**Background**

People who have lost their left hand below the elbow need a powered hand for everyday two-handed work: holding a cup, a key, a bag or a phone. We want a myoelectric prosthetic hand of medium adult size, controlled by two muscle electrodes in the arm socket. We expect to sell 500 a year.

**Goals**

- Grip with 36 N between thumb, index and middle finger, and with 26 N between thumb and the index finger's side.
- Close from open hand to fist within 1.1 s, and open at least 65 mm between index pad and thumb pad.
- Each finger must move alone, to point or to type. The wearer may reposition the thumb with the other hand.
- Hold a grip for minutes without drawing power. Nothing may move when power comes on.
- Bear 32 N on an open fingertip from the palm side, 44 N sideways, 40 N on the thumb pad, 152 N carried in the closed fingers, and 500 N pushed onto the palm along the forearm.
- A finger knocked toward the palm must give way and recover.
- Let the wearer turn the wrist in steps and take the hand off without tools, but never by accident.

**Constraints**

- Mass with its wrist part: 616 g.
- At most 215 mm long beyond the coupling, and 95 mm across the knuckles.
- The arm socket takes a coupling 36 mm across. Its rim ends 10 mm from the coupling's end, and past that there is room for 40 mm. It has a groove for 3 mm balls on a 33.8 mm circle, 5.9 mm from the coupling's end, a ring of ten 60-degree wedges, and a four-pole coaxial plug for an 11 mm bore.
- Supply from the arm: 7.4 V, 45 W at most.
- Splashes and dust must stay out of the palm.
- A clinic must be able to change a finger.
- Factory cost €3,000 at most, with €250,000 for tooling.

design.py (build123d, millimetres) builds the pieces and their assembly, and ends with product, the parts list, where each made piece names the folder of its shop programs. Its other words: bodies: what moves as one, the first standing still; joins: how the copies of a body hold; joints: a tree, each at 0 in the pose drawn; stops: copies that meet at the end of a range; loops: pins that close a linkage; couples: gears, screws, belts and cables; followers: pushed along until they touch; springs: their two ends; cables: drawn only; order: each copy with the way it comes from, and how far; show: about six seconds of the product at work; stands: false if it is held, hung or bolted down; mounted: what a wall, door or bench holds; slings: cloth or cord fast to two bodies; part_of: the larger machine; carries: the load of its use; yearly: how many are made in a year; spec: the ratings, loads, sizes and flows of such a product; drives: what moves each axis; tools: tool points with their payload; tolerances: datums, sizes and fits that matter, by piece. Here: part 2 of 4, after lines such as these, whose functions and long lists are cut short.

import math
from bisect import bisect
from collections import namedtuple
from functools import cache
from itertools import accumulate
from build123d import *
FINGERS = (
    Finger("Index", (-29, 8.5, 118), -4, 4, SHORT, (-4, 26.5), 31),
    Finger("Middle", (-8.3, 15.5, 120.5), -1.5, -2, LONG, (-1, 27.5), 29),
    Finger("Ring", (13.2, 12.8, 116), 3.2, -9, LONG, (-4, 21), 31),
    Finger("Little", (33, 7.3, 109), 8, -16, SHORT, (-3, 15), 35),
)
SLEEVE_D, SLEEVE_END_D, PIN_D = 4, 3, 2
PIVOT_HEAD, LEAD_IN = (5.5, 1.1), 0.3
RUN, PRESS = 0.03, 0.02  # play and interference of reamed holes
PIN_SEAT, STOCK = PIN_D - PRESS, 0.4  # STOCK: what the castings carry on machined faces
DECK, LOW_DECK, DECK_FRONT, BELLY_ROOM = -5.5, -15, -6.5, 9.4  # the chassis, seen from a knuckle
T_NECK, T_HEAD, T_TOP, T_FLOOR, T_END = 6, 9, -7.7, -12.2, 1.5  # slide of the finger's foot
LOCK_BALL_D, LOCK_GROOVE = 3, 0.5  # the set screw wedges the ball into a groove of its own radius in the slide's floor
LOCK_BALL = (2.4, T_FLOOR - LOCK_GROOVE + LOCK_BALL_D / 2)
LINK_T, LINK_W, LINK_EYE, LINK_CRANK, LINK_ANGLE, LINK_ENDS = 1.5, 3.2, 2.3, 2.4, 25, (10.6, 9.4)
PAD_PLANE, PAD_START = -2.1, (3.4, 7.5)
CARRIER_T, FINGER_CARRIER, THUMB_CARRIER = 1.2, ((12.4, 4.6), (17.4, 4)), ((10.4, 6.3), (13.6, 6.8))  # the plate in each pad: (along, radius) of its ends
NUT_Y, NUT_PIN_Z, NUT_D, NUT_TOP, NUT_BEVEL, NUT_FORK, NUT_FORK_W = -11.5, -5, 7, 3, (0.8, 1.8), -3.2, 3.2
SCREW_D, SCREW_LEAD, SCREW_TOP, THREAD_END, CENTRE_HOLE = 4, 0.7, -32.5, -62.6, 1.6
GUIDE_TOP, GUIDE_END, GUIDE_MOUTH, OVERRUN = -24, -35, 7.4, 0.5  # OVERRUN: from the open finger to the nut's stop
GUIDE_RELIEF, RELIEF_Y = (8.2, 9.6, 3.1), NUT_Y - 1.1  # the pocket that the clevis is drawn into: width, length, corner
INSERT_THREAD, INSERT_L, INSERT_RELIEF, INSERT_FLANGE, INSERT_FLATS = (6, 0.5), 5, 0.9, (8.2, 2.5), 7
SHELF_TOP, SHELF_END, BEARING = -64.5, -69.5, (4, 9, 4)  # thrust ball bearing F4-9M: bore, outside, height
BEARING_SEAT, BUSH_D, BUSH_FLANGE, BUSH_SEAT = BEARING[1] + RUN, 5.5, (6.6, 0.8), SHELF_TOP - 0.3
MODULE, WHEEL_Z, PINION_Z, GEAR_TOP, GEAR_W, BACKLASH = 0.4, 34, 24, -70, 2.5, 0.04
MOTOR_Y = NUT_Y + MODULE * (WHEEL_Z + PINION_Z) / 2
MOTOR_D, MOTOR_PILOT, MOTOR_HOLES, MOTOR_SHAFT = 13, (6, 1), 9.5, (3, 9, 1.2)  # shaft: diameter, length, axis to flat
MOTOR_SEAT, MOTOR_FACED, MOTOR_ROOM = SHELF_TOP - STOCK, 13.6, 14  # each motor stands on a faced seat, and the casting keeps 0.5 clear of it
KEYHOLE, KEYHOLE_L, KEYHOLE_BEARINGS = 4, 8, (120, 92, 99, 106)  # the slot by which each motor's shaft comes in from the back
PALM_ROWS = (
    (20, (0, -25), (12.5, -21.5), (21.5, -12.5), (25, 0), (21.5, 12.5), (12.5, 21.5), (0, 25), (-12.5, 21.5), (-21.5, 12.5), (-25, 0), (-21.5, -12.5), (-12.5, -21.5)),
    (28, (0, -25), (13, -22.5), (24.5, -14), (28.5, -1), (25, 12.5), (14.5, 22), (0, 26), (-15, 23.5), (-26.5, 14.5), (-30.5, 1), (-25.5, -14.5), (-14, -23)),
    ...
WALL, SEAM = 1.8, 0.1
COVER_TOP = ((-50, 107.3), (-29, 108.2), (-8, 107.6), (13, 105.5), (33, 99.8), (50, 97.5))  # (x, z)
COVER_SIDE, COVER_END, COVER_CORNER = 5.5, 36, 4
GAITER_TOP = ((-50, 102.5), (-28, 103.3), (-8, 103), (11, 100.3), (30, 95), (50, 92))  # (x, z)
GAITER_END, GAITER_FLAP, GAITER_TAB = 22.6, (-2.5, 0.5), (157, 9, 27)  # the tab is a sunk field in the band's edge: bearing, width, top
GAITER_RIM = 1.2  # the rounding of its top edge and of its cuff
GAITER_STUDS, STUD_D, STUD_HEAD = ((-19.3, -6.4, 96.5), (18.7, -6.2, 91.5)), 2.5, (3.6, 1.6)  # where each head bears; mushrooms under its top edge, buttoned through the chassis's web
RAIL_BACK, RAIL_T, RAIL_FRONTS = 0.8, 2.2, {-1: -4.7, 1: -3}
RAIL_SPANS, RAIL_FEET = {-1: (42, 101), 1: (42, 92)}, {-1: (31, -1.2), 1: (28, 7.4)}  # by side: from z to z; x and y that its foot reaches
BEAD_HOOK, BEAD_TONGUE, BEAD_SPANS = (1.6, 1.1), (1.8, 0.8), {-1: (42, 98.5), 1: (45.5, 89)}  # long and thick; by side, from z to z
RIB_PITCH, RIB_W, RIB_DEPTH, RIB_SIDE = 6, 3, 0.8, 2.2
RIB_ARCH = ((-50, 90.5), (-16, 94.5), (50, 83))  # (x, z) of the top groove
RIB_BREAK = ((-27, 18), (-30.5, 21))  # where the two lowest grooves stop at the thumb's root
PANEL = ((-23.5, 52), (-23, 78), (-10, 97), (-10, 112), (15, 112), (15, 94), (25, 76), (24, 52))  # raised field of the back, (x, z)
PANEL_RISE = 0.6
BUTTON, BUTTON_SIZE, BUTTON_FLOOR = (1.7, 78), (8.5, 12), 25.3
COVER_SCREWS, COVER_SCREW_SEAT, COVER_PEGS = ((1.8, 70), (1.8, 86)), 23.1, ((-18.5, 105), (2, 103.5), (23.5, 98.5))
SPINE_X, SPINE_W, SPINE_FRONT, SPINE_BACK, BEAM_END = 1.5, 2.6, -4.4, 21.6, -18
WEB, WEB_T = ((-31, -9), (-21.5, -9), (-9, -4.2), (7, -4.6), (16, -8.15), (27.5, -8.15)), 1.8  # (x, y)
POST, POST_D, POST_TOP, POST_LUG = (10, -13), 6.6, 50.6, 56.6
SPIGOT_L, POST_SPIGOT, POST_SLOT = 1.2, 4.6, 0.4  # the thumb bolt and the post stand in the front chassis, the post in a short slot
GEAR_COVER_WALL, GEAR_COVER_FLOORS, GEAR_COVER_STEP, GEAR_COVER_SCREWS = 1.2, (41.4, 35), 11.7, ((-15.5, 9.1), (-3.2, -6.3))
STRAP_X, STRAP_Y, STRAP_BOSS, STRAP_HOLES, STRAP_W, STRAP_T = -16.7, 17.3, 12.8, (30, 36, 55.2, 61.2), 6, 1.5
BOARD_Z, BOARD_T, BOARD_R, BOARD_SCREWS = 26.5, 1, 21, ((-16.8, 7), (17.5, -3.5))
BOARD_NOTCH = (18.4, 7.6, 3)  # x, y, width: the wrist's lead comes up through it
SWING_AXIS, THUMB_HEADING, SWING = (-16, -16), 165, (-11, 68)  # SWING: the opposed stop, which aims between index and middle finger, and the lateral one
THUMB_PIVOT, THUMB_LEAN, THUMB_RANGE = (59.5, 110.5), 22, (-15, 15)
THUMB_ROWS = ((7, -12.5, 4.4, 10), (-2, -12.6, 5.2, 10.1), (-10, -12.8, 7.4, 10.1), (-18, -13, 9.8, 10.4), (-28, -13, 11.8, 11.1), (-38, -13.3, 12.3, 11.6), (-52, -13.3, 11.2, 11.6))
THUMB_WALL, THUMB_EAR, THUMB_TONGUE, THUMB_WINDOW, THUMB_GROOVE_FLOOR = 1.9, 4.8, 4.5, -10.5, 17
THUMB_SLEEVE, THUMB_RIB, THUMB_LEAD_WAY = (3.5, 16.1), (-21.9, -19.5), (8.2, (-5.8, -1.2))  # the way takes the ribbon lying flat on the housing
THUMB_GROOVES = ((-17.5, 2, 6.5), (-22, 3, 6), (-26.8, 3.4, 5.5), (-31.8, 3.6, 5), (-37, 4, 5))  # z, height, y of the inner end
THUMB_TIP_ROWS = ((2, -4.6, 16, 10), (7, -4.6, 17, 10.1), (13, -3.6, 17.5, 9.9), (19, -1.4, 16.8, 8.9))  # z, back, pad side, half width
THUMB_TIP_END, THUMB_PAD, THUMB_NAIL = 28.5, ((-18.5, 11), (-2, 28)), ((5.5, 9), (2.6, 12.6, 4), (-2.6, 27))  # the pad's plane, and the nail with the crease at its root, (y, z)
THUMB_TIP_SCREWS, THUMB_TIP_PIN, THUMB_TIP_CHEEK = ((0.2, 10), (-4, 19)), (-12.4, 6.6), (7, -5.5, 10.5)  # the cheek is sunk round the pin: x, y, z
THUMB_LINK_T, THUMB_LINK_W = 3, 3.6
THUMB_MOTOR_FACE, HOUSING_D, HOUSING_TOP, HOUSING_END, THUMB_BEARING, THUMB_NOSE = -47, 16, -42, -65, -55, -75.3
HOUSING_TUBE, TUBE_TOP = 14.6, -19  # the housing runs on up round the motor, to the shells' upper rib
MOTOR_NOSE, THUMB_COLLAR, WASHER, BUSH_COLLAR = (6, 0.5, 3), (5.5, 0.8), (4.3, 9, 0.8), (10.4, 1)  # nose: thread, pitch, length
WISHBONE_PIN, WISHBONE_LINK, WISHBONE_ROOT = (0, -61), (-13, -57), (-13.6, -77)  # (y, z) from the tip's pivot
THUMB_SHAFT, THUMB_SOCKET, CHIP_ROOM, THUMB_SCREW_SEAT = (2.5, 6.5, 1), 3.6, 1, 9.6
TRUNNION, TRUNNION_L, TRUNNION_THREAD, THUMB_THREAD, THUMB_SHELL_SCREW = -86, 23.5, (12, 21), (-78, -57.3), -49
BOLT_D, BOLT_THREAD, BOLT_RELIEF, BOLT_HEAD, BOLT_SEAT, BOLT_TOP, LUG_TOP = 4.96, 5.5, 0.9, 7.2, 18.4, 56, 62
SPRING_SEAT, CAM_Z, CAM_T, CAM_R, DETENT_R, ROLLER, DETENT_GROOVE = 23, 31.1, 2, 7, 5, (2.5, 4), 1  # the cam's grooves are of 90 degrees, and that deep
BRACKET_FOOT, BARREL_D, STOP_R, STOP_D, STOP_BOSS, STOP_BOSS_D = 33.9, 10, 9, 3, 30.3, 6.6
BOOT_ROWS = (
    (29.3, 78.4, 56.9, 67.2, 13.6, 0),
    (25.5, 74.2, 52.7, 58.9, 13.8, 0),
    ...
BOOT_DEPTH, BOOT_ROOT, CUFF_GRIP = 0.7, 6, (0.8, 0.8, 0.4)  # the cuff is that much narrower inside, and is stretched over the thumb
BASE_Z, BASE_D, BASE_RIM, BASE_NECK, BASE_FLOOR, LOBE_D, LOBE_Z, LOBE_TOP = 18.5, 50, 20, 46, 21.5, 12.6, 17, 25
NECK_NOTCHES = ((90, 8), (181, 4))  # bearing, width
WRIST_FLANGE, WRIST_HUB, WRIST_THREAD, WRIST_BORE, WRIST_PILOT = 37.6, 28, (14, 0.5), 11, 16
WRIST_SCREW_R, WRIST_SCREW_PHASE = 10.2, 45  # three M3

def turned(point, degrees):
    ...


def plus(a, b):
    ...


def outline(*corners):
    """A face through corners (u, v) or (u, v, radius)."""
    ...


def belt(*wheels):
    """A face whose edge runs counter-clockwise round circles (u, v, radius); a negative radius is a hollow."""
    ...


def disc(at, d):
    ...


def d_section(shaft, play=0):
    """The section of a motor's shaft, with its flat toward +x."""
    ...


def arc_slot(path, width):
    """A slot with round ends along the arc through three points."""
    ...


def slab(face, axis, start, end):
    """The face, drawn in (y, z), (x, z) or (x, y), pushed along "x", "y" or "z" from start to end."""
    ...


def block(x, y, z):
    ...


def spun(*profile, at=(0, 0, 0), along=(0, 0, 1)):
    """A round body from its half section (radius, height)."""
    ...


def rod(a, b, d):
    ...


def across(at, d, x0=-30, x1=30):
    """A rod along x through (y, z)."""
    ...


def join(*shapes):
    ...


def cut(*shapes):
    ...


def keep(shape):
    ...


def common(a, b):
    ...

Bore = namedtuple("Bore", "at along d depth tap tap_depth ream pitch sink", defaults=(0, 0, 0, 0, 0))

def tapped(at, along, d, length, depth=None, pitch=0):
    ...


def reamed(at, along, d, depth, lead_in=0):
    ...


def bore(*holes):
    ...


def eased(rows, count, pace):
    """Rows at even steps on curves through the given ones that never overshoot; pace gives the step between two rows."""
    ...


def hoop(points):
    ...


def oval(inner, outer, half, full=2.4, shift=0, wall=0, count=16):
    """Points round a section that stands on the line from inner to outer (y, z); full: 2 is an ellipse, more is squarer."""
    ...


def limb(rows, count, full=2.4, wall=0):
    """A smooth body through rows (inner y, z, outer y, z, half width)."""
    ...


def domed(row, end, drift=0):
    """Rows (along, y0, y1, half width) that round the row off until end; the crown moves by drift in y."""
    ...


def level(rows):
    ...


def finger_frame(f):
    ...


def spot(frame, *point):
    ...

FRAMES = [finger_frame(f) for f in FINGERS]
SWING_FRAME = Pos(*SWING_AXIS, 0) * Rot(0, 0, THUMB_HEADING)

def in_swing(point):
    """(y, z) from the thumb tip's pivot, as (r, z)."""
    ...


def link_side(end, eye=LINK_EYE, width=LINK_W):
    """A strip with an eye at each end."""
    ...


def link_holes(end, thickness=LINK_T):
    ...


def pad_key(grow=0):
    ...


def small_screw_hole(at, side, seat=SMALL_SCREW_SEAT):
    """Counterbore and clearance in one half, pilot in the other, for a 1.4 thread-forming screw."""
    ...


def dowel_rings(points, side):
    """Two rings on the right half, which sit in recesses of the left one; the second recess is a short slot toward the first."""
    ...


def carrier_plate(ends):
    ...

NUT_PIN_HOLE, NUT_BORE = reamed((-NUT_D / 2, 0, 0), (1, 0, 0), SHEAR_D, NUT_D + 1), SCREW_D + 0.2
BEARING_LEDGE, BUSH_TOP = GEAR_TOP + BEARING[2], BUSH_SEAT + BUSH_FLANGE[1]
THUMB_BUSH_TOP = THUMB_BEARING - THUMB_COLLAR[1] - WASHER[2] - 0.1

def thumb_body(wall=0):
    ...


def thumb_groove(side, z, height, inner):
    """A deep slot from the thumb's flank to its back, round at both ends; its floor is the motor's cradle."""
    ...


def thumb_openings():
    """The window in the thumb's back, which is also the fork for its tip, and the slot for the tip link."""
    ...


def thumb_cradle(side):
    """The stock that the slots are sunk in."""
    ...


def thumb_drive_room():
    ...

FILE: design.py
def make_thumb_shell(side):
    x = lambda a, b: sorted((side * a, side * b))
    end = THUMB_ROWS[-1][0]
    with BuildPart() as shell:
        join(thumb_body())
        # The room inside leaves the ear solid, the walls of the slots, and two ribs that hug the drive's housing, 30 mm apart: 40 N on the pad put 64 N on the upper one.
        # That rib is whole on the pad's side, where it bears; the motor's lead passes it at the outer flank.
        rib = block((-15, 15), (-20, 20), THUMB_RIB).cut(block((0, THUMB_LEAD_WAY[0]), THUMB_LEAD_WAY[1], THUMB_RIB))
        room = thumb_body(THUMB_WALL).cut(rib, block((-15, 15), (-9, 20), (end - 3, end + 2.4)), across((0, THUMB_SHELL_SCREW), 5), thumb_cradle(side))
        cut(room.cut(across((0, 0), 2 * THUMB_EAR - 1.6)), *thumb_drive_room())
        keep(slab(outline((-20, -60), (20, -60), (20, -6), (THUMB_EAR + 1, -2.5), (THUMB_EAR - 0.4, THUMB_EAR, THUMB_EAR - 0.2), (-THUMB_EAR + 0.4, THUMB_EAR, THUMB_EAR - 0.2), (-THUMB_EAR - 0.6, -2, 2), (-20, -6.5)), "x", *x(0, 15)))
        cut(*thumb_openings())
        cut(*(thumb_groove(side, *groove) for groove in THUMB_GROOVES))
        cut(across((0, 0), THUMB_SLEEVE[0] + 0.1), across((0, 0), PIVOT_HEAD[0] + 0.3, *x(THUMB_SLEEVE[1] / 2, 15)))
        cut(across((0, THUMB_SHELL_SCREW), 2.2), across((0, THUMB_SHELL_SCREW), 4.2, *x(THUMB_SCREW_SEAT, 15)))
    return shell.part


@cache
def thumb_tip_body():
    rows = [(z, -pad, -back, half) for z, back, pad, half in THUMB_TIP_ROWS]
    return limb(level(rows + domed(rows[-1], THUMB_TIP_END, -1.2)), 14, 2.25)


def thumb_pad_frame():
    (y0, z0), (y1, z1) = THUMB_PAD
    return Pos(0, y0, z0) * Rot(-math.degrees(math.atan2(y1 - y0, z1 - z0)), 0, 0) * Pos(0, -PAD_PLANE, 0)


def thumb_pad_room():
    return thumb_pad_frame() * block((-15, 15), (PAD_PLANE - 20, PAD_PLANE), (-10, 40))


def thumb_tip_pocket():
    return outline((-16.4, 10.6, 0.8), (-7.6, 10.6, 1), (-7.2, 6.4, 1), (-3, 7.2, 1), (-2.6, 13, 1), (0.4, 13.4, 1), (-0.4, 16, 1), (-7.4, 16, 1), (-10.6, 13.8))


def thumb_tip_slot():
    half = THUMB_LINK_T / 2 + 0.2
    return block((-half, half), (-22, THUMB_TIP_PIN[0] + 3.6), (0, THUMB_TIP_PIN[1] + 2.7))


def make_thumb_tip_half(side, seat=PIN_D):
    x = lambda a, b: sorted((side * a, side * b))
    with BuildPart() as half:
        join(thumb_tip_body())
        keep(slab(outline((8, 5.4), (8, 35), (-22, 35), (-22, 8), (-14.5, 3, 2), (-8.5, 3.6, 1.5), (-3.6, 5.9, 4)), "x", *x(0, 15)))
        cut(thumb_pad_room(), thumb_pad_frame() * pad_key(0.03), slab(outline(*THUMB_NAIL, (10, THUMB_NAIL[-1][1]), (10, THUMB_NAIL[0][1])), "x", -15, 15))
        join(slab(belt((0, 0, THUMB_TONGUE - 0.3), (-0.8, 7.5, 3.6)), "x", *x(0, THUMB_TONGUE)))
        floor, back, top = THUMB_TIP_CHEEK
        cut(thumb_tip_slot(), slab(outline((-22, 0), (back, 0), (back, top, 2.5), (-22, top)), "x", *x(floor, 15)))
        cut(across((0, 0), THUMB_SLEEVE[0] + 0.2), across(THUMB_TIP_PIN, seat))
        extrude(Plane.YZ * thumb_tip_pocket(), 5.5, dir=(side, 0, 0), taper=2, mode=Mode.SUBTRACT, clean=False)
        dowel_rings(THUMB_TIP_SCREWS, side)
        cut(*(small_screw_hole(at, side) for at in THUMB_TIP_SCREWS))
    return half.part


def make_thumb_pad():
    with BuildPart() as pad:
        join(thumb_tip_body())
        keep(thumb_pad_room())
        cut(thumb_pad_frame() * carrier_plate(THUMB_CARRIER))
    return pad.part


def thumb_link_ends():
    return in_swing(WISHBONE_LINK), plus(THUMB_PIVOT, THUMB_TIP_PIN)


def make_thumb_link():
    end = math.dist(*thumb_link_ends())
    with BuildPart() as link:
        extrude(Plane.YZ * link_side(end, LINK_EYE, THUMB_LINK_W), THUMB_LINK_T / 2, both=True)
        bore(*link_holes(end, THUMB_LINK_T))
    return link.part


def housing_holes():
    r = HOUSING_D / 2
    return [h for s in (1, -1) for h in (reamed((s * r, *WISHBONE_PIN), (-s, 0, 0), 3 - PRESS, 5), tapped((s * r, 0, THUMB_SHELL_SCREW), (-s, 0, 0), 2, 3.1, 3.8))]


def housing_section():
    """(radius, z): the outside from the bottom up, the bearing's bore and the motor's, each from its mouth; the motor's nose screws into the wall between them."""
    r, seat, shoulder, motor, ledge = HOUSING_D / 2, BEARING_SEAT / 2, MOTOR_NOSE[0] / 2, MOTOR_D / 2 + RUN, THUMB_BEARING + BEARING[2]
    tube = HOUSING_TUBE / 2
    return ([(r - 1.5, HOUSING_END), (r, HOUSING_END + 1.5), (r, HOUSING_TOP - 0.7), (tube, HOUSING_TOP), (tube, TUBE_TOP)],
            [(seat + 0.3, HOUSING_END), (seat, HOUSING_END + 0.3), (seat, ledge), (shoulder, ledge)],
            [(motor + 0.3, TUBE_TOP), (motor, TUBE_TOP - 0.3), (motor, THUMB_MOTOR_FACE), (shoulder, THUMB_MOTOR_FACE)])


def make_thumb_housing():
    outside, lower, upper = housing_section()
    with BuildPart() as housing:
        with BuildSketch(Plane.XZ):
            Polygon(*outside, *upper, *lower[::-1], align=None)
        revolve(axis=Axis.Z)
        bore(*housing_holes())
    return housing.part


def guide_bush_profile():
    """(radius, z) from the nose up; the collar seats on the housing's end."""
    r, (collar, thick) = BEARING[1] / 2, BUSH_COLLAR
    return [(r - 0.3, THUMB_NOSE), (r, THUMB_NOSE + 0.3), (r, HOUSING_END - thick), (collar / 2, HOUSING_END - thick), (collar / 2, HOUSING_END), (r, HOUSING_END), (r, THUMB_BUSH_TOP - 0.5), (r - 0.2, THUMB_BUSH_TOP)]


def make_guide_bush():
    """Its end carries the brass washer that takes the thrust of the opening thumb, and that the nut stops on."""
    with BuildPart() as bush:
        with BuildSketch(Plane.XZ):
            Polygon((NUT_D / 2, THUMB_NOSE + 0.3), (NUT_D / 2 + 0.3, THUMB_NOSE), *guide_bush_profile(), (NUT_D / 2, THUMB_BUSH_TOP), align=None)
        revolve(axis=Axis.Z)
    return bush.part


def thumb_screw_profile():
    """(radius, z) from the tip up: thread, thrust collar, bearing seat."""
    r, end, (collar, thick), top = SCREW_D / 2, THUMB_THREAD[0], THUMB_COLLAR, THUMB_MOTOR_FACE - MOTOR_NOSE[2] - 0.3
    return [(r - 0.5, end), (r, end + 0.5), (r, THUMB_BEARING - thick), (collar / 2, THUMB_BEARING - thick), (collar / 2, THUMB_BEARING), (r - 0.005, THUMB_BEARING), (r - 0.005, top - 0.3), (r - 0.2, top)]


def make_thumb_screw():
    """The motor's shaft slides in its socket, so no thrust reaches the gearhead."""
    profile, end = thumb_screw_profile(), THUMB_THREAD[0]
    with BuildPart() as screw:
        with BuildSketch(Plane.XZ):
            Polygon((0, end + CENTRE_HOLE / 2), (CENTRE_HOLE / 2, end), *profile, (0, profile[-1][1]), align=None)
        revolve(axis=Axis.Z)
        extrude(Plane.XY.offset(profile[-1][1]) * d_section(THUMB_SHAFT, RUN), THUMB_SOCKET, dir=(0, 0, -1), mode=Mode.SUBTRACT)
        bore(Bore((0, 0, profile[-1][1]), (0, 0, -1), 2 * THUMB_SHAFT[2], THUMB_SOCKET + CHIP_ROOM))
    return screw.part


TRUNNION_FLATS, TRUNNION_HOLE = 8, reamed((-4, 0, 0), (1, 0, 0), 3 + RUN, 9)


def trunnion_profile():
    """(radius, z) from the head up."""
    r = NUT_D / 2 - 0.025
    return [(4.2, -3.6), (5, -2.8), (5, 2.8), (r, 3.8), (r, TRUNNION_L - 0.3), (r - 0.3, TRUNNION_L)]

def make_trunnion_nut():
    """Its mouth is counterbored, so that its thread stays off the end of the screw's."""
    profile, (low, high), room, r = trunnion_profile(), TRUNNION_THREAD, NUT_BORE / 2, SCREW_D / 2
    with BuildPart() as nut:
        with BuildSketch(Plane.XZ):
            Polygon((room, profile[0][1]), *profile, (room, TRUNNION_L), (room, high), (r, high), (r, low), (room, low), align=None)
        revolve(axis=Axis.Z)
        keep(block((-TRUNNION_FLATS / 2, TRUNNION_FLATS / 2), (-6, 6), (-5, 30)))
        bore(TRUNNION_HOLE)
    return nut.part


WISHBONE_HALF, WISHBONE_FORK = HOUSING_D / 2 + 2.5, 4.5


def wishbone_holes():
    return [
        reamed((-WISHBONE_HALF, *WISHBONE_PIN), (1, 0, 0), 3 + RUN, 2 * WISHBONE_HALF + 1),
        reamed((-WISHBONE_FORK, *WISHBONE_ROOT), (1, 0, 0), 3 - PRESS, 2 * WISHBONE_FORK + 1),
        reamed((-WISHBONE_FORK, *WISHBONE_LINK), (1, 0, 0), PIN_SEAT, 2 * WISHBONE_FORK + 1),
    ]


def wishbone_plan(front=-20):
    w, fork = WISHBONE_HALF, WISHBONE_FORK
    return outline((-w, 8), (-w, -7.2, 5), (-fork, -11.4), (-fork, front), (fork, front), (fork, -11.4), (w, -7.2, 5), (w, 8))


def wishbone_inside():
    r = HOUSING_D / 2 + 0.2
    return outline((-r, 8), (-r, -9.6, 6.5), (r, -9.6, 6.5), (r, 8))


def make_wishbone(machined=True):
    with BuildPart() as wishbone:
        extrude(Plane.YZ * belt((*WISHBONE_PIN, 3.2), (*WISHBONE_LINK, 2.6), (WISHBONE_ROOT[0], -62, 3.2), (*WISHBONE_ROOT, 3.2), (-4.5, -70, -4)), WISHBONE_HALF, both=True)
        keep(slab(wishbone_plan(), "z", -90, -50))
        cut(slab(wishbone_inside(), "z", -90, -50))
        cut(block((-THUMB_LINK_T / 2 - 0.25, THUMB_LINK_T / 2 + 0.25), (-20, 0), (WISHBONE_LINK[1] - 2.9, -50)))
        cut(block((-2.25, 2.25), (-20, 0), (-90, WISHBONE_ROOT[1] + 4.6)))
        if machined:
            bore(*wishbone_holes())
    return wishbone.part


STOP_BEARING = 45 - THUMB_HEADING  # the stop pin stands toward the wrist's axis; the angle is in the bracket's frame
DETENT_BEARING = -20  # of the line that the two rollers lie on
BRACKET_HALF, BRACKET_SLOT, BRACKET_THROAT, HORN_ANGLE = 6.6, 8.4, 7.6, 22
MAGNET_AT, MAGNET = turned((12, 0), STOP_BEARING + SWING[1] + 31), (3, 2)  # over the reed switch's end when the thumb is lateral
DETENT_Z = CAM_Z + CAM_T + ROLLER[0] / 2  # the rollers' axis; they ride on the cam's face, beside their groove
DETENT_LIFT = DETENT_GROOVE - (math.sqrt(2) - 1) * ROLLER[0] / 2


def roller_slot():
    return belt(*((*turned((side * (DETENT_R + ROLLER[1] / 2 + 0.3), 0), DETENT_BEARING), ROLLER[0] / 2 + 0.02) for side in (1, -1)))


def bracket_holes():
    root, trunnion = in_swing(WISHBONE_ROOT), in_swing((0, TRUNNION))
    return [
        reamed((0, 0, BOLT_TOP - 0.1), (0, 0, -1), 5, BOLT_TOP - BRACKET_FOOT + 1, LEAD_IN),
        reamed((-2, *root), (1, 0, 0), 3 + RUN, 5),
        reamed((-BRACKET_HALF, *trunnion), (1, 0, 0), 3 - PRESS, 2 * BRACKET_HALF + 1),
        Bore((*MAGNET_AT, BRACKET_FOOT), (0, 0, 1), MAGNET[0] + 0.1, MAGNET[1]),
    ]


def make_thumb_bracket(machined=True):
    (yb, zb), (yt, zt), foot = in_swing(WISHBONE_ROOT), in_swing((0, TRUNNION)), BRACKET_FOOT
    horn = STOP_R * math.sin(math.radians(HORN_ANGLE)) - STOP_D / 2
    with BuildPart() as bracket:
        with BuildSketch(Plane.XZ):
            Polygon((0, foot), (CAM_R + 0.3, foot), (CAM_R + 0.3, foot + 3.6), (BARREL_D / 2, foot + 5), (BARREL_D / 2, BOLT_TOP - 0.1), (0, BOLT_TOP - 0.1), align=None)
        revolve(axis=Axis.Z)
        # the two horns that meet the stop pin
        for a in (SWING[0] - HORN_ANGLE, SWING[1] + HORN_ANGLE):
            extrude(Plane.XY.offset(foot) * belt(*((*turned((r, 0), STOP_BEARING + a), horn) for r in (5, STOP_R))), 3.6, dir=(0, 0, 1))
        extrude(Plane.XY.offset(foot) * disc(MAGNET_AT, MAGNET[0] + 2.2), 3.6, dir=(0, 0, 1))
        # the arm, thicker at its root, with the wishbone's lug, and the fork for the trunnion nut
        extrude(Plane.YZ * outline((3, foot), (12.5, foot), (12.5, 47), (3, 51)), 3.3, both=True)
        extrude(Plane.YZ * belt((3, foot, 0), (yb + 1, foot, 0), (yb, zb, 3.1), (3, 52, 0)), 2, both=True)
        extrude(Plane.YZ * belt((12, foot + 2.4, 2.4), (yt, zt, 3.8), (yb - 1, foot + 2.4, 2.6)), BRACKET_HALF, both=True)
        cut(block((-BRACKET_SLOT / 2, BRACKET_SLOT / 2), (yt - BRACKET_THROAT, 40), (20, zb - 3.4)))
        if machined:
            cut(slab(roller_slot(), "z", foot - 1, DETENT_Z + ROLLER[0] / 2))
            bore(*bracket_holes())
    return bracket.part


BOLT_END, BOLT_TIP, BOLT_KEY, BOLT_SOCKET = LOBE_Z, BOLT_TOP + SPIGOT_L, 2.5, 1.6


def bolt_profile():
    """(radius, z) from the head up: head, relief, thread, journal."""
    r, head, crest, start = BOLT_D / 2, BOLT_HEAD / 2, BOLT_THREAD / 2, BOLT_SEAT + BOLT_RELIEF
    return [(head - 0.3, BOLT_END), (head, BOLT_END + 0.3), (head, BOLT_SEAT), (crest - 0.4, BOLT_SEAT), (crest - 0.4, start), (crest, start), (crest, SPRING_SEAT + 0.2), (r, SPRING_SEAT + 0.5), (r, BOLT_TIP - 0.4), (r - 0.3, BOLT_TIP)]


def bolt_holes():
    return [Bore((0, 0, BOLT_END), (0, 0, 1), BOLT_KEY, BOLT_SOCKET + 0.6), tapped((0, 0, BOLT_TIP), (0, 0, -1), 3, 8.2)]


def make_thumb_bolt():
    with BuildPart() as bolt:
        with BuildSketch(Plane.XZ):
            Polygon((0, BOLT_END), *bolt_profile(), (0, BOLT_TIP), align=None)
        revolve(axis=Axis.Z)
        with BuildSketch(Plane.XY.offset(BOLT_END)):
            RegularPolygon(BOLT_KEY / 2, 6, major_radius=False)
        extrude(amount=BOLT_SOCKET, mode=Mode.SUBTRACT)
        bore(*bolt_holes())
    return bolt.part


def cam_outline():
    """A disc with a tail that the stop pin runs through."""
    return belt((0, 0, CAM_R), (*turned((STOP_R, 0), STOP_BEARING), 3.2))


def cam_holes():
    top = (0, 0, -1)
    return [reamed((0, 0, CAM_T), top, 5.03, CAM_T + 1), Bore((*turned((STOP_R, 0), STOP_BEARING), CAM_T), top, STOP_D + 0.1, CAM_T + 1)]


def make_detent_cam():
    """A groove right across it takes both rollers at each end of the swing."""
    groove = slab(outline((0, CAM_T - DETENT_GROOVE), (DETENT_GROOVE + 1, CAM_T + 1), (-DETENT_GROOVE - 1, CAM_T + 1)), "x", -2 * CAM_R, 2 * CAM_R)
    with BuildPart() as cam:
        extrude(cam_outline(), CAM_T, dir=(0, 0, 1))
        cut(*(Rot(0, 0, DETENT_BEARING - end) * groove for end in SWING))
        bore(*cam_holes())
    return cam.part


# Outside, wire; its ends are ground. It gives 107 N with the rollers seated, which hold 0.53 N m without friction and 0.65 with it; the boot pulls back with 0.28 at most
DETENT_SPRING, DETENT_COILS, DETENT_FREE = (9, 1.5), 3, 11.2


def make_coil_spring(size, length):
    outer, wire = size
    return make_tube(outer - 2 * wire, outer, length)


# ================================================================ palm
def palm_sections(wall):
    """Hoops of the palm's skin, or of what lies wall inside it; wall may be a function of z."""
    rows = eased([(row[0], *(v for point in row[1:] for v in point)) for row in PALM_ROWS], 11, lambda a, b: math.sqrt(b[0] - a[0]))
    curves = [hoop([Vector(x, y, row[0]) for x, y in zip(row[1::2], row[2::2])]).edge().geom_adaptor() for row in rows]
    grid = [[Vector(curve.Value((k / 2 + 0.25) % 12)) for k in range(24)] for curve in curves]
    sections = []
    for i, points in enumerate(grid):
        depth, moved = wall(points[0].Z) if callable(wall) else wall, []
        for k, p in enumerate(points):
            along = (points[(k + 1) % 24] - points[k - 1]).normalized()
            inward, rise = Vector(-along.Y, along.X), grid[min(i + 1, len(grid) - 1)][k] - grid[max(i - 1, 0)][k]
            moved.append(p + inward * (depth * math.hypot(1, rise.dot(inward) / rise.Z)))
        sections.append(hoop(moved))
    return sections


@cache
def palm_body(wall=0):
    return Solid.make_loft(palm_sections(wall))


def below(line, drop=0, y=(-60, 60), floor=0):
    """All that lies under a line of (x, z)."""
    return slab(outline((line[0][0], floor), (line[-1][0], floor), *((x, z - drop) for x, z in line[::-1])), "y", *y)


def stepped(height, ramp=1.2, edges=None):
    """A line of (x, z) that lies at that height under each knuckle, square to its finger."""
    level_at = lambda f, x: f.knuckle[2] + height / math.cos(math.radians(f.fan)) - (x - f.knuckle[0]) * math.tan(math.radians(f.fan))
    edges = (-50, *(edges or (-18.6, 2.6, 22.3)), 50)
    return [(x, level_at(f, x)) for f, a, b in zip(FINGERS, edges, edges[1:]) for x in (a + ramp / 2, b - ramp / 2)]


def knuckle_ridge(f, grow=0):
    """The ridge that runs from a knuckle's horn into the back of the hand."""
    return finger_frame(f) * spun((0, -30), (2.2 + grow, -30), (4.4 + grow, DECK), (0, DECK), at=(0, 6.6, 0))


def cover_zone(grow=0):
    side = outline((COVER_SIDE - grow, COVER_END - grow, COVER_CORNER + grow), (40, COVER_END - grow), (40, 125), (COVER_SIDE - grow, 125))
    return common(slab(side, "x", -49, 49), below(COVER_TOP, -grow))


def button_outline(grow=0):
    return Face(Wire([Edge.make_ellipse(BUTTON_SIZE[1] + grow, BUTTON_SIZE[0] + grow, Plane((*BUTTON, 0), x_dir=(0, 1, 0), z_dir=(0, 0, 1)))]))


PEG_ENDS = (16.5, 20, 15.5)  # y
TAIL_SLOT = (-3.2, 75, 79)  # x, from z, to z


def make_back_cover():
    with BuildPart() as cover:
        join(common(palm_body(), block((-50, 50), (2, 40), (30, 114))))
        raised = Solid.make_loft(palm_sections(lambda z: max(-PANEL_RISE, min(0.5, (62 - z) * 0.05))))
        join(common(raised, slab(outline(*((x, z, 6) if 60 < z < 100 else (x, z) for x, z in PANEL)), "y", 10, 40)))
        join(*(knuckle_ridge(f) for f in FINGERS))
        keep(cover_zone())
        # inside: a pad under the button, which hides the two screws in their bosses, and three pegs
        bosses = [rod((x, SPINE_BACK, z), (x, 25.5, z), 6.6) for x, z in COVER_SCREWS]
        pegs = [rod((x, y, z), (x, y + 8, z), 1.9) for (x, z), y in zip(COVER_PEGS, PEG_ENDS)]
        cut(palm_body(WALL).cut(slab(button_outline(1), "y", BUTTON_FLOOR - 1.4, 30), *bosses, *pegs))
        cut(slab(button_outline(0.1), "y", BUTTON_FLOOR, 30))
        cut(*(rod((x, y, z), (x, 30, z), d) for x, z in COVER_SCREWS for y, d in ((SPINE_BACK, 2.3), (COVER_SCREW_SEAT, 4.2))))
        cut(block((TAIL_SLOT[0] - 0.8, TAIL_SLOT[0] + 0.8), (22, 30), TAIL_SLOT[1:]))
    return cover.part


@cache
def boot_body(wall=0):
    """The boot over the thumb's root, run on through the palm's skin; a hollow one runs past the cuff."""
    rows = eased(BOOT_ROWS, 15, lambda a, b: 1)
    rows.append([v - BOOT_ROOT * (k in (0, 2)) for k, v in enumerate(rows[-1])])
    if wall:
        rows[0] = [a + (a - b) * wall / 10 for a, b in zip(rows[0], rows[1])]
    for row, grip in zip(rows, CUFF_GRIP if wall > BOOT_DEPTH else ()):
        row[4] -= grip
    hoops = [oval(r[:2], r[2:4], r[4], 2.4, -r[5], wall) for r in rows]
    return SWING_FRAME * Solid.make_loft([hoop(h[4:] + h[:4]) for h in hoops])


def boot_fold(first, last, spine):
    """A recessed fold between two of the boot's sections; it may end round on each side of a spine along the back."""
    rows = eased(BOOT_ROWS, 71, lambda a, b: 1)
    on = lambda row, f: tuple(a + (b - a) * f for a, b in zip(row[:2], row[2:4]))
    a, b = rows[round(first * 10)], rows[round(last * 10)]
    fold = slab(outline(on(a, -0.08), on(a, 1.1), on(b, 1.1), on(b, -0.08)), "x", -40, 40)
    if spine:
        inner, outer = ((Vector(0, *on(a, f)) + Vector(0, *on(b, f))) / 2 for f in (0, 1))
        r = 0.42 * math.dist(on(a, 1), on(b, 1))
        ends = [slab(belt((side * (spine / 2 + r), 0, r), (side * 30, 0, r + 2)), "z", -8, 6) for side in (1, -1)]
        back = Plane(outer - Vector((a[5] + b[5]) / 2, 0, 0), x_dir=(1, 0, 0), z_dir=outer - inner)
        fold = fold.cut(back * block((-spine / 2 - r - 4, spine / 2 + r + 4), (-20, 20), (-7, 5)).cut(*ends))
    return SWING_FRAME * fold


BOOT_FOLDS = ((0.5, 1.1, 7), (1.6, 2.3, 7), (2.9, 3.6, 7), (4.2, 4.6, 0), (5, 5.4, 0), (5.8, 6.1, 0))  # from section, to section, spine


def palm_grooves():
    """The grooves across the palm, which run round both edges and end round."""
    grooves = []
    for k in range(6):
        path = [(x, z - k * RIB_PITCH) for x, z in RIB_ARCH]
        arch = Edge.make_three_point_arc(*path)
        height = lambda x: min((arch @ (i / 400) for i in range(401)), key=lambda p: abs(p.X - x)).Y
        ends = []
        for edge, x0, x1 in ((-40.7, -50, -37.5), (39, 35.5, 50)):
            z = height(edge)
            ends.append(slab(outline((-6, z - 8), (5, z - 8), (5, z + 8), (-6, z + 8), (RIB_SIDE, z, RIB_W / 2)), "x", x0, x1))
        for a, b in [(-47, 47)] if k < 4 else [(-47, RIB_BREAK[k - 4][0]), (RIB_BREAK[k - 4][1], 47)]:
            grooves.append(slab(arc_slot([(x, height(x)) for x in (a, (a + b) / 2, b)], RIB_W), "y", -30, 3).cut(palm_body(RIB_DEPTH)).cut(*ends))
    return grooves


def gaiter_zone():
    """What the gaiter covers: the palm side, a flap up each edge, and a band round the wrist."""
    flap = common(below(COVER_TOP, SEAM), slab(outline((GAITER_FLAP[0] - 2, 88), (30, 88), (30, 125), (GAITER_FLAP[1] - 1, 125)), "x", -49, 49))
    return below(GAITER_TOP, floor=GAITER_END).fuse(flap).cut(cover_zone(SEAM).fuse(block((-49, 49), (COVER_SIDE, 40), (95, 130)))).clean()


@cache
def skin_x(side, y, z):
    """How far out the inside of the palm's skin lies, on the index finger's side (-1) or the little finger's (1)."""
    return max(side * point.X for point, _ in palm_body(WALL).find_intersection_points(Axis((0, y, z), (1, 0, 0))))


def along_seam(side, span, section):
    """A strip inside one edge of the palm; section(z) gives its corners (out from the middle, y)."""
    heights = [span[0] + (span[1] - span[0]) * k / 7 for k in range(8)]
    return Solid.make_loft([Wire.make_polygon([(side * out, y, z) for out, y in section(z)]) for z in heights])


def rail_inside(side, z):
    return skin_x(side, RAIL_BACK, z) - SEAM - RAIL_T


def gaiter_bead(side):
    """From the gaiter's wall round the rail's back edge, and on under the cover."""
    (hook, hook_t), (tongue, tongue_t), back, edge = BEAD_HOOK, BEAD_TONGUE, RAIL_BACK + SEAM, COVER_SIDE

    def section(z):
        inside, skin = rail_inside(side, z) - SEAM, lambda depth, y: (skin_x(side, y, z) - depth, y)
        return [skin(-0.5, back), (inside, back), (inside, back - hook), (inside - hook_t, back - hook), (inside - hook_t, back + 1.2), skin(1.3, edge - 0.4),
                skin(SEAM + tongue_t, edge + tongue), skin(SEAM, edge + tongue), skin(SEAM, edge + 0.1), skin(-0.5, edge - 0.4)]

    return along_seam(side, BEAD_SPANS[side], section)


def web_y(x):
    (x0, y0), (x1, y1) = next((a, b) for a, b in zip(WEB, WEB[1:]) if a[0] <= x <= b[0])
    return y0 + (y1 - y0) * (x - x0) / (x1 - x0)


def gaiter_stud(x, y, z):
    root = min(point.Y for point, _ in palm_body(WALL).find_intersection_points(Axis((x, 0, z), (0, 1, 0)))) - 0.6
    r, (head, high), neck = STUD_D / 2 - 0.05, STUD_HEAD, y - root
    return spun((0, 0), (r, 0), (r, neck), (head / 2, neck), (head / 2, neck + 0.5), (r - 0.3, neck + high), (0, neck + high), at=(x, root, z), along=(0, 1, 0))


def make_gaiter():
    with BuildPart() as gaiter:
        join(palm_body())
        keep(gaiter_zone())
        front = lambda edge: edge.geom_type != GeomType.LINE and edge.center().Y < GAITER_FLAP[0] - 2 and edge.bounding_box().min.Z > GAITER_TOP[-1][1]
        fillet(gaiter.edges().filter_by(front), GAITER_RIM)
        boot = boot_body().fillet(GAITER_RIM, boot_body().faces().filter_by(GeomType.PLANE).sort_by(SortBy.AREA)[0].edges())
        bearing, width, top = GAITER_TAB
        cut(*palm_grooves(), (Rot(0, 0, bearing) * block((20, 35), (-width / 2, width / 2), (GAITER_END - 1, top))).cut(palm_body(RIB_DEPTH)))
        join(boot.cut(*(boot_fold(*fold).cut(boot_body(BOOT_DEPTH)) for fold in BOOT_FOLDS)))
        cut(palm_body(WALL))
        cut(boot_body(WALL))
        cut(rod((0, 0, 10), (0, 0, GAITER_END + 0.2), BASE_D + 3), rod((*SWING_AXIS, 10), (*SWING_AXIS, LOBE_TOP), LOBE_D + 0.6))
        join(*map(gaiter_bead, BEAD_SPANS), *(gaiter_stud(*at) for at in GAITER_STUDS))
    return gaiter.part


# ================================================================ chassis
SHELF_STEPS, SHELF_UNDER, BEAM_UNDER = (-15.3, 2, 16.4), (-14.8, 0.8, 13.8), (-16.4, 1.7, 20)  # x of the steps on the drive shelf, under it and under the deck
FLUTES = ((-18.6, 4.6), (2.6, 8.6), (22.3, 5.6))  # (x, y) of the flutes between the knuckles
GEAR_ROOMS = [(y, MODULE * (teeth + 2) + 0.8) for y, teeth in ((NUT_Y, WHEEL_Z), (MOTOR_Y, PINION_Z))]  # y, diameter
MOTOR_SCREW_HOLE, MOTOR_SCREW_RECESS, MOTOR_SCREW_SEAT, RECESS_LINK = 1.8, 3.2, MOTOR_SEAT - 2.5, 2.5  # a slot links the heads' recesses to the pilot, and leaves no skin
FLANGE_ROOM = INSERT_FLANGE[0] + 1


def by_motor(k, out, across=0):
    """A place in a finger's plan: out from its motor's axis along the keyhole, and across it."""
    return plus((0, MOTOR_Y), turned((out, across), KEYHOLE_BEARINGS[k]))


def motor_screws(k):
    return [by_motor(k, 0, side * MOTOR_HOLES / 2) for side in (1, -1)]


def motor_way(k, d, bottom, top):
    """The room of a motor, and of the way that it comes in by."""
    return slab(belt(*((*by_motor(k, out), d / 2) for out in (0, 2 * KEYHOLE_L))), "z", bottom, top)


def gear_case(grow=0):
    """The plan of the drive shelf and of the gear cover under it."""
    middle = GEAR_TOP - GEAR_W / 2
    wheels, pinions = ([spot(finger_frame(f), 0, y, middle)[:2] for f in FINGERS] for y in (NUT_Y, MOTOR_Y))
    big, small = (MODULE * (z + 2) / 2 + 0.5 + GEAR_COVER_WALL + grow for z in (WHEEL_Z, PINION_Z))
    return belt((*wheels[0], big), (*SWING_AXIS, -5.5 + grow), (*POST, -3.9 + grow), (*wheels[3], big + 0.2), (*pinions[3], small + 0.2), (*pinions[2], small), (*pinions[1], small),
                (STRAP_X + 2.3, STRAP_Y + 0.6, -1 + grow), (*pinions[0], small))


def shelf_under(x):
    line = stepped(SHELF_END, edges=SHELF_UNDER)
    (x0, z0), (x1, z1) = next((a, b) for a, b in zip(line, line[1:]) if a[0] <= x <= b[0])
    return z0 + (z1 - z0) * (x - x0) / (x1 - x0)


def deck_plan():
    """What lies behind the front of the knuckles' deck, which is fluted between them."""
    corners = []
    for k, f in enumerate(FINGERS):
        at = lambda x: spot(finger_frame(f), x, DECK_FRONT, DECK - 4)[:2]
        corners += [at((-16, -7, -7, -5.6)[k]), at(16 if k == 3 else 7)]
        if k < 3:
            x, y = FLUTES[k]
            top = max(y + 3, spot(finger_frame(FINGERS[k + 1]), -7, DECK_FRONT, 0)[1] + 2.4, corners[-1][1] + 2.4)
            corners += [(x - 1.9, top, 1.7), (x + 1.9, top, 1.7)]
    return outline(*corners, (50, 40), (-50, 40))


def layer(top, bottom):
    return slab(outline(*bottom, *top[::-1]), "y", -60, 60)


def t_slot(width, top, bottom):
    return slab(belt((-width / 2, -12, 0), (width / 2, -12, 0), (0, T_END, width / 2)), "z", bottom, top)


def clevis_pocket():
    wide, long, corner = GUIDE_RELIEF
    return outline(*((u * wide / 2, RELIEF_Y + v * long / 2, corner) for u, v in ((-1, -1), (1, -1), (1, 1), (-1, 1))))


def drive_seat(k):
    """What is machined for one finger: the slide for its foot, the nut's guide, the seats of bush, bearing and motor."""
    mouth, bush, seat, face = GUIDE_MOUTH / 2, BUSH_D / 2, BEARING_SEAT / 2, BUSH_FLANGE[0] / 2 + 0.1
    cuts = [t_slot(T_NECK, DECK + 1, T_TOP - 1), t_slot(T_HEAD, T_TOP, T_FLOOR), motor_way(k, MOTOR_FACED, MOTOR_SEAT, SHELF_TOP + 1)]
    ball = LOCK_BALL_D / 2
    cuts.append(spun((0, -12), (ball, -12), (ball, ball, ball), (0, ball), at=(0, *LOCK_BALL), along=(0, 1, 0)))
    cuts.append(slab(clevis_pocket(), "z", GUIDE_TOP, LOW_DECK + 1))
    cuts += [spun((0, GUIDE_TOP + 1), (mouth, GUIDE_TOP + 1), (mouth, GUIDE_TOP), (0, GUIDE_TOP - 0.6 * mouth), at=(0, NUT_Y, 0)), rod((0, NUT_Y, GUIDE_TOP + 1), (0, NUT_Y, GUIDE_END - 1), NUT_D)]
    cuts.append(spun((0, SHELF_TOP + 0.4), (face, SHELF_TOP + 0.4), (face, BUSH_SEAT), (bush, BUSH_SEAT), (bush, BEARING_LEDGE), (seat, BEARING_LEDGE), (seat, SHELF_END + LEAD_IN), (seat + LEAD_IN, SHELF_END), (0, SHELF_END), at=(0, NUT_Y, 0)))
    cuts += [rod((0, y, SHELF_END), (0, y, SHELF_END - 10), d) for y, d in GEAR_ROOMS]
    cuts.append(rod((0, MOTOR_Y, SHELF_TOP + 0.4), (0, MOTOR_Y, SHELF_END - 1), MOTOR_PILOT[0] + RUN))
    cuts.append(slab(belt(*((*by_motor(k, out), KEYHOLE / 2) for out in (0, KEYHOLE_L))), "z", SHELF_END - 1, SHELF_TOP + 0.4))
    cuts.append(slab(belt(*((*by_motor(k, 0, side * MOTOR_PILOT[0] / 2), RECESS_LINK / 2) for side in (1, -1))), "z", SHELF_END - 1, MOTOR_SCREW_SEAT))
    for at in motor_screws(k):
        cuts += [rod((*at, SHELF_TOP + 0.4), (*at, SHELF_END), MOTOR_SCREW_HOLE), rod((*at, MOTOR_SCREW_SEAT), (*at, SHELF_END - 10), MOTOR_SCREW_RECESS)]
    return cuts


def spigot_seats():
    """(outline, z) of the recesses under the two lugs."""
    along = math.degrees(math.atan2(POST[1] - SWING_AXIS[1], POST[0] - SWING_AXIS[0]))
    return [(disc(SWING_AXIS, 5), BOLT_TOP), (belt(*((*plus(POST, turned((side * POST_SLOT / 2, 0), along)), POST_SPIGOT / 2) for side in (1, -1))), POST_TOP)]


def belly_rooms():
    """Room for the two outer fingers, which close past the higher deck of their neighbours."""
    return [finger_frame(f) * block((-BELLY_ROOM, 0), (-40, DECK_FRONT - 0.1), (LOW_DECK, DECK)) for f in FINGERS[2:]]


def clevis_window(f):
    """Where the room for a clevis would leave only a skin of the web."""
    x, y = turned((0, RELIEF_Y), f.roll)
    return Pos(*f.knuckle) * Rot(0, f.fan, 0) * block((x - 4, x + 3.2), (-30, y - 2), (GUIDE_TOP - 1, LOW_DECK + 1))


def front_chassis_holes():
    holes = [Bore((*SWING_AXIS, LUG_TOP), (0, 0, -1), 3.2, LUG_TOP - BOLT_TOP + 0.5), Bore((*POST, POST_LUG), (0, 0, -1), 3.2, POST_LUG - POST_TOP + 0.5)]
    holes += [tapped((x, SPINE_BACK, z), (0, -1, 0), 2, 5.5) for x, z in COVER_SCREWS]
    holes += [Bore((x, y + 9, z), (0, -1, 0), 2.1, 9.5) for (x, z), y in zip(COVER_PEGS, PEG_ENDS)]
    holes += [Bore((x, web_y(x) - WEB_T, z), (0, 1, 0), STUD_D, y - web_y(x) + WEB_T + 0.5) for x, y, z in GAITER_STUDS]
    holes += [tapped((x, y, shelf_under(x) - 0.1), (0, 0, 1), 2, 6, 7.2) for x, y in GEAR_COVER_SCREWS]
    return holes + [tapped((STRAP_X, STRAP_Y, z), (0, -1, 0), 3, 5.4, 6.3) for z in STRAP_HOLES[2:]]


def gaiter_rail(side):
    front, back = RAIL_FRONTS[side], RAIL_BACK
    section = lambda z: [*((skin_x(side, y, z) - SEAM - 0.05, y) for y in (front, back)), (rail_inside(side, z), back), (rail_inside(side, z), front)]
    return along_seam(side, RAIL_SPANS[side], section)

def make_front_chassis(machined=True):
    inside = palm_body(WALL + SEAM)
    shelf = layer(stepped(SHELF_TOP, edges=SHELF_STEPS), stepped(SHELF_END, edges=SHELF_UNDER))
    between = layer(stepped(BEAM_END + 1, edges=BEAM_UNDER), stepped(SHELF_TOP - 1, edges=SHELF_STEPS))
    with BuildPart() as chassis:
        # the knuckles' deck, whose rim shows above the back cover, and the lower deck that the nuts come out of
        rim = common(palm_body(), block((-50, 50), (-30, 40), (90, 117.5))).fuse(*(knuckle_ridge(f) for f in FINGERS))
        join(common(rim, layer(stepped(DECK), [(x, z + SEAM) for x, z in COVER_TOP])), common(inside, layer(stepped(DECK - 1), stepped(LOW_DECK - 1))))
        keep(slab(deck_plan(), "z", 80, 125))
        join(common(inside, layer(stepped(LOW_DECK), stepped(BEAM_END, edges=BEAM_UNDER))))
        # the rest is: the web under the palm, two ribs, a guide for each nut, and the drive shelf
        web = outline(*((x, y - WEB_T / 2) for x, y in WEB), *((x, y + WEB_T / 2) for x, y in WEB[::-1]))
        ribs = [web, outline((SPINE_X - SPINE_W / 2, SPINE_FRONT), (SPINE_X + SPINE_W / 2, SPINE_FRONT), (SPINE_X + SPINE_W / 2, SPINE_BACK), (SPINE_X - SPINE_W / 2, SPINE_BACK)), outline((-17.4, -7.2), (-14.4, -6.4), (-14.4, 16), (-17.4, 16))]
        join(*(common(slab(rib, "z", 40, 110), between) for rib in ribs))
        join(*(common(block((x - 3.8, x + 3.8), (web_y(x), y), (z - 6, 110)), between) for x, y, z in GAITER_STUDS))
        join(*(rod((x, SPINE_FRONT, z), (x, SPINE_BACK, z), 4.4) for x, z in COVER_SCREWS))
        for f in FINGERS:
            x, y = turned((0, NUT_Y), f.roll)
            guide = Pos(*f.knuckle) * Rot(0, f.fan, 0) * slab(belt((x - 5.3, -30, 0), (x + 5.3, -30, 0), (x + 0.3, y - 0.1, 5), (x - 0.3, y - 0.1, 5)), "z", GUIDE_END, BEAM_END + 0.5)
            join(common(guide, slab(outline((-50, WEB[0][1]), *WEB, (50, WEB[-1][1]), (50, 30), (-50, 30)), "z", 40, 110)))
        cut(block((5, 24), (-12, -5), (82, 102)).cut(inside))  # the web's front follows the gaiter where that comes close
        # the web bulges where it lies close before a nut's flange
        for frame in map(finger_frame, FINGERS[::3]):
            before = slab(outline((-50, WEB[0][1]), *WEB, (50, WEB[-1][1]), (50, -30), (-50, -30)), "z", 40, 110)
            join(common(frame * spun((0, SHELF_TOP - 1), (FLANGE_ROOM / 2 + WEB_T, SHELF_TOP - 1), (FLANGE_ROOM / 2 + WEB_T, GUIDE_END + 1), (0, GUIDE_END + 9), at=(0, NUT_Y, 0)), before))
            cut(frame * rod((0, NUT_Y, SHELF_TOP - 0.5), (0, NUT_Y, GUIDE_END), FLANGE_ROOM))
        join(common(slab(gear_case(), "z", 30, 70), shelf))
        # the rails for the gaiter's beads, from the deck down to a foot on the shelf
        for side, (x, y) in RAIL_FEET.items():
            foot = outline(*((side * out, z) for out, z in ((x, 39), (rail_inside(side, 42) + 0.8, 39), (rail_inside(side, 42) + 0.8, 42), (rail_inside(side, 54) + 0.8, 54), (x, 54))))
            join(gaiter_rail(side), common(slab(foot, "y", RAIL_FRONTS[side] + 0.5, y), shelf))
        cut(*belly_rooms(), clevis_window(FINGERS[3]))
        # lugs for the thumb bolt and the rear chassis's post, and the seat of the chassis link
        stock = 0 if machined else STOCK
        for (x, y), r, bottom, top, back in ((SWING_AXIS, 4.4, BOLT_TOP, LUG_TOP, (-8.2, -5.4)), (POST, POST_D / 2, POST_TOP, POST_LUG, (-5.2, -5.2))):
            lug = belt((x - r, back[0], 0), (x, y, r), (x + r, back[1], 0))
            join(slab(lug, "z", bottom, top), common(slab(lug, "z", bottom - 3.5, top), slab(gear_case(), "z", shelf_under(x) + 3, 70)))
            if stock:
                join(slab(belt((x - 3, -8, 0), (x, y, 3), (x + 3, -8, 0)), "z", bottom - stock, top - 1))
        join(slab(belt(*((STRAP_X, z, 2.3) for z in STRAP_HOLES[2:])), "y", STRAP_BOSS, STRAP_Y))
        join(common(block((STRAP_X - 2.3, STRAP_X), (web_y(STRAP_X - 2.3), RAIL_BACK + 0.5), (50, STRAP_HOLES[3] + 2.3)), between))  # fills the seat's shadow, where the rail bars a slide
        cut(block((STRAP_X - 4.5, STRAP_X + 3.3), (STRAP_Y, 30), (45, 65)))
        cut(*(frame * motor_way(k, MOTOR_ROOM, SHELF_TOP, BEAM_END) for k, frame in enumerate(FRAMES)))
        if machined:
            for k, f in enumerate(FINGERS):
                for shape in drive_seat(k):
                    cut(finger_frame(f) * shape)
            cut(*(slab(seat, "z", z - 1, z + SPIGOT_L) for seat, z in spigot_seats()))
            bore(*front_chassis_holes())
    return chassis.part


def stop_pin_at():
    return spot(SWING_FRAME, *turned((STOP_R, 0), STOP_BEARING), 0)[:2]


def wrist_screws():
    return [turned((WRIST_SCREW_R, 0), WRIST_SCREW_PHASE + 120 * k) for k in range(3)]


STRAP_LUG, STOP_PIN_Z, PILOT_FLOOR, BOLT_RECESS, FACED_D = 5.2, 23.5, BASE_Z + 1.4, BOLT_HEAD + 0.2, 35
POST_TIP, POST_TIP_D, SPRING_RECESS = POST_TOP + SPIGOT_L - 0.2, POST_SPIGOT - 0.04, DETENT_SPRING[0] + 0.5


def rear_chassis_holes():
    down = (0, 0, -1)
    holes = [Bore((x, y, BASE_FLOOR), down, 3.2, 4) for x, y in wrist_screws()]
    holes += [tapped((x, y, BOARD_Z), down, 2, 4.6) for x, y in BOARD_SCREWS]
    holes += [tapped((*POST, POST_TIP), down, 3, 8), reamed((*stop_pin_at(), STOP_BOSS), down, STOP_D - PRESS, STOP_BOSS - STOP_PIN_Z)]
    holes += [tapped((*SWING_AXIS, SPRING_SEAT), down, BOLT_THREAD, 5.5, 6.5, 0.5), *(tapped((STRAP_X, STRAP_Y, z), (0, -1, 0), 3, STRAP_LUG + 1, STRAP_LUG + 1.8) for z in STRAP_HOLES[:2])]
    return holes


def make_rear_chassis(machined=True):
    stock = 0 if machined else STOCK
    with BuildPart() as chassis:
        # the wrist plate, with its lobe under the thumb
        with BuildSketch(Plane.XZ):
            Polygon((4.5, BASE_Z), (BASE_D / 2, BASE_Z), (BASE_D / 2, BASE_RIM), (BASE_NECK / 2, BASE_RIM), (BASE_NECK / 2, 25), (BASE_NECK / 2 - 1.6, 25), (BASE_NECK / 2 - 1.6, BASE_FLOOR), (4.5, BASE_FLOOR), align=None)
        revolve(axis=Axis.Z)
        join(rod((*SWING_AXIS, LOBE_Z), (*SWING_AXIS, LOBE_TOP), LOBE_D))
        cut(rod((0, 0, 10), (0, 0, BASE_Z), WRIST_FLANGE + 0.6))
        cut(*(Rot(0, 0, bearing) * block((BASE_NECK / 2 - 1.8, BASE_NECK), (-width / 2, width / 2), (BASE_RIM, 26)) for bearing, width in NECK_NOTCHES))
        # the rest is: post, lug for the chassis link, bosses for the board and the thumb's stop pin
        join(rod((*POST, BASE_FLOOR - 1), (*POST, POST_TOP if machined else POST_TIP + stock), POST_D), rod((*stop_pin_at(), BASE_FLOOR - 1), (*stop_pin_at(), STOP_BOSS), STOP_BOSS_D))
        join(slab(belt((*SWING_AXIS, 5), (*stop_pin_at(), STOP_BOSS_D / 2 + 0.2)), "z", BASE_FLOOR - 1, LOBE_TOP))
        join(*(rod((x, y, BASE_FLOOR - 1), (x, y, BOARD_Z), 4.6) for x, y in BOARD_SCREWS))
        join(block((STRAP_X - 3, STRAP_X + 3), (STRAP_Y - STRAP_LUG, STRAP_Y), (BASE_RIM - 0.5, STRAP_HOLES[1] + 3)).intersect(rod((0, 0, 0), (0, 0, 40), BASE_D - 0.4)).solids()[0])
        cut(block((STRAP_X - 3.4, STRAP_X + 3.4), (STRAP_Y, 30), (23.6, 40)))
        if machined:
            join(spun((0, POST_TOP), (POST_TIP_D / 2, POST_TOP), (POST_TIP_D / 2, POST_TIP - LEAD_IN), (POST_TIP_D / 2 - LEAD_IN, POST_TIP), (0, POST_TIP), at=(*POST, 0)))
            cut(rod((0, 0, 10), (0, 0, PILOT_FLOOR), WRIST_PILOT), rod((*SWING_AXIS, 10), (*SWING_AXIS, BOLT_SEAT), BOLT_RECESS), rod((*SWING_AXIS, SPRING_SEAT), (*SWING_AXIS, LOBE_TOP), SPRING_RECESS))
            bore(*rear_chassis_holes())
        else:
            join(spun((4.5, BASE_Z - stock), (FACED_D / 2, BASE_Z - stock), (FACED_D / 2, BASE_Z + 1), (4.5, BASE_Z + 1)))
    return chassis.part


def make_chassis_link():
    """Two screws at each end hold it by friction against 450 N."""
    span = STRAP_HOLES[-1] - STRAP_HOLES[0]
    with BuildPart() as link:
        with BuildSketch():
            SlotCenterToCenter(span, STRAP_W)
            with Locations(*((z - STRAP_HOLES[0] - span / 2, 0) for z in STRAP_HOLES)):
                Circle(1.6, mode=Mode.SUBTRACT)
        extrude(amount=STRAP_T)
    return link.part


def gear_tray(wall, high=60):
    """The gear cover's outside, or with a wall its inside: a tray that steps down under the little finger's gears."""
    upper, lower = (z - GEAR_COVER_WALL + wall for z in GEAR_COVER_FLOORS)
    step = GEAR_COVER_STEP - GEAR_COVER_WALL + wall
    tub = Solid.make_loft([(Plane.XY.offset(z) * gear_case(-wall + (z - 46) * 0.012)).outer_wire() for z in (30, high)], ruled=True)
    return common(tub, slab(outline((-50, upper), (step - 0.2, upper, 2 - wall), (step + 0.1, lower, 0.8 + GEAR_COVER_WALL - wall), (50, lower), (50, 70), (-50, 70)), "y", -40, 40))


def gear_cover_boss(x, y, wall=0):
    top = shelf_under(x) - 0.15
    return spun((0, 38), (3 - 0.9 * wall, 38), (2.85 - 0.9 * wall, top - wall * 1.3), (0, top - wall * 1.3), at=(x, y, 0))


def make_gear_cover():
    with BuildPart() as cover:
        join(gear_tray(0))
        keep(below(stepped(SHELF_END, edges=SHELF_UNDER), 0.1))
        cut(gear_tray(GEAR_COVER_WALL, 62).cut(*(gear_cover_boss(*at) for at in GEAR_COVER_SCREWS)))
        for x, y in GEAR_COVER_SCREWS:
            cut(gear_cover_boss(x, y, 1), rod((x, y, 38), (x, y, 60), 2.2))
    return cover.part


def board_outline():
    """A disc, cut out for the thumb's pivot, the post, the wrist's lead and the chassis link's lug."""
    with BuildSketch() as board:
        Circle(BOARD_R)
        add(belt((*SWING_AXIS, 8), (*stop_pin_at(), 3.8)), mode=Mode.SUBTRACT)
        for x, y, width in ((*POST, POST_D + 1.4), BOARD_NOTCH):
            add(belt((x, y, width / 2), (x * 1.5, y * 1.5, width / 2)), mode=Mode.SUBTRACT)
        add(outline((STRAP_X + 3.7, STRAP_Y - STRAP_LUG - 2, 1), (STRAP_X + 3.7, 30), (-30, 30), (-30, STRAP_Y - STRAP_LUG - 2)), mode=Mode.SUBTRACT)
    return board.sketch


def make_main_board():
    with BuildPart() as board:
        extrude(board_outline(), BOARD_T, dir=(0, 0, 1))
        with Locations(*BOARD_SCREWS):
            Hole(1.1)
    return board.part


# ================================================================ wrist
SOCKET_FLANGE, SOCKET_KEY = (12.6, 1), 3  # the key lies in a slot of the wrist body's pilot, and takes the drag of the arm's plug
WRIST_TOP = BASE_Z + 1.2
SOCKET_SEAT = [(SOCKET_FLANGE[0] / 2 + 0.1, WRIST_TOP), (SOCKET_FLANGE[0] / 2 + 0.1, WRIST_TOP - 0.8), (WRIST_BORE / 2, WRIST_TOP - 0.8)]
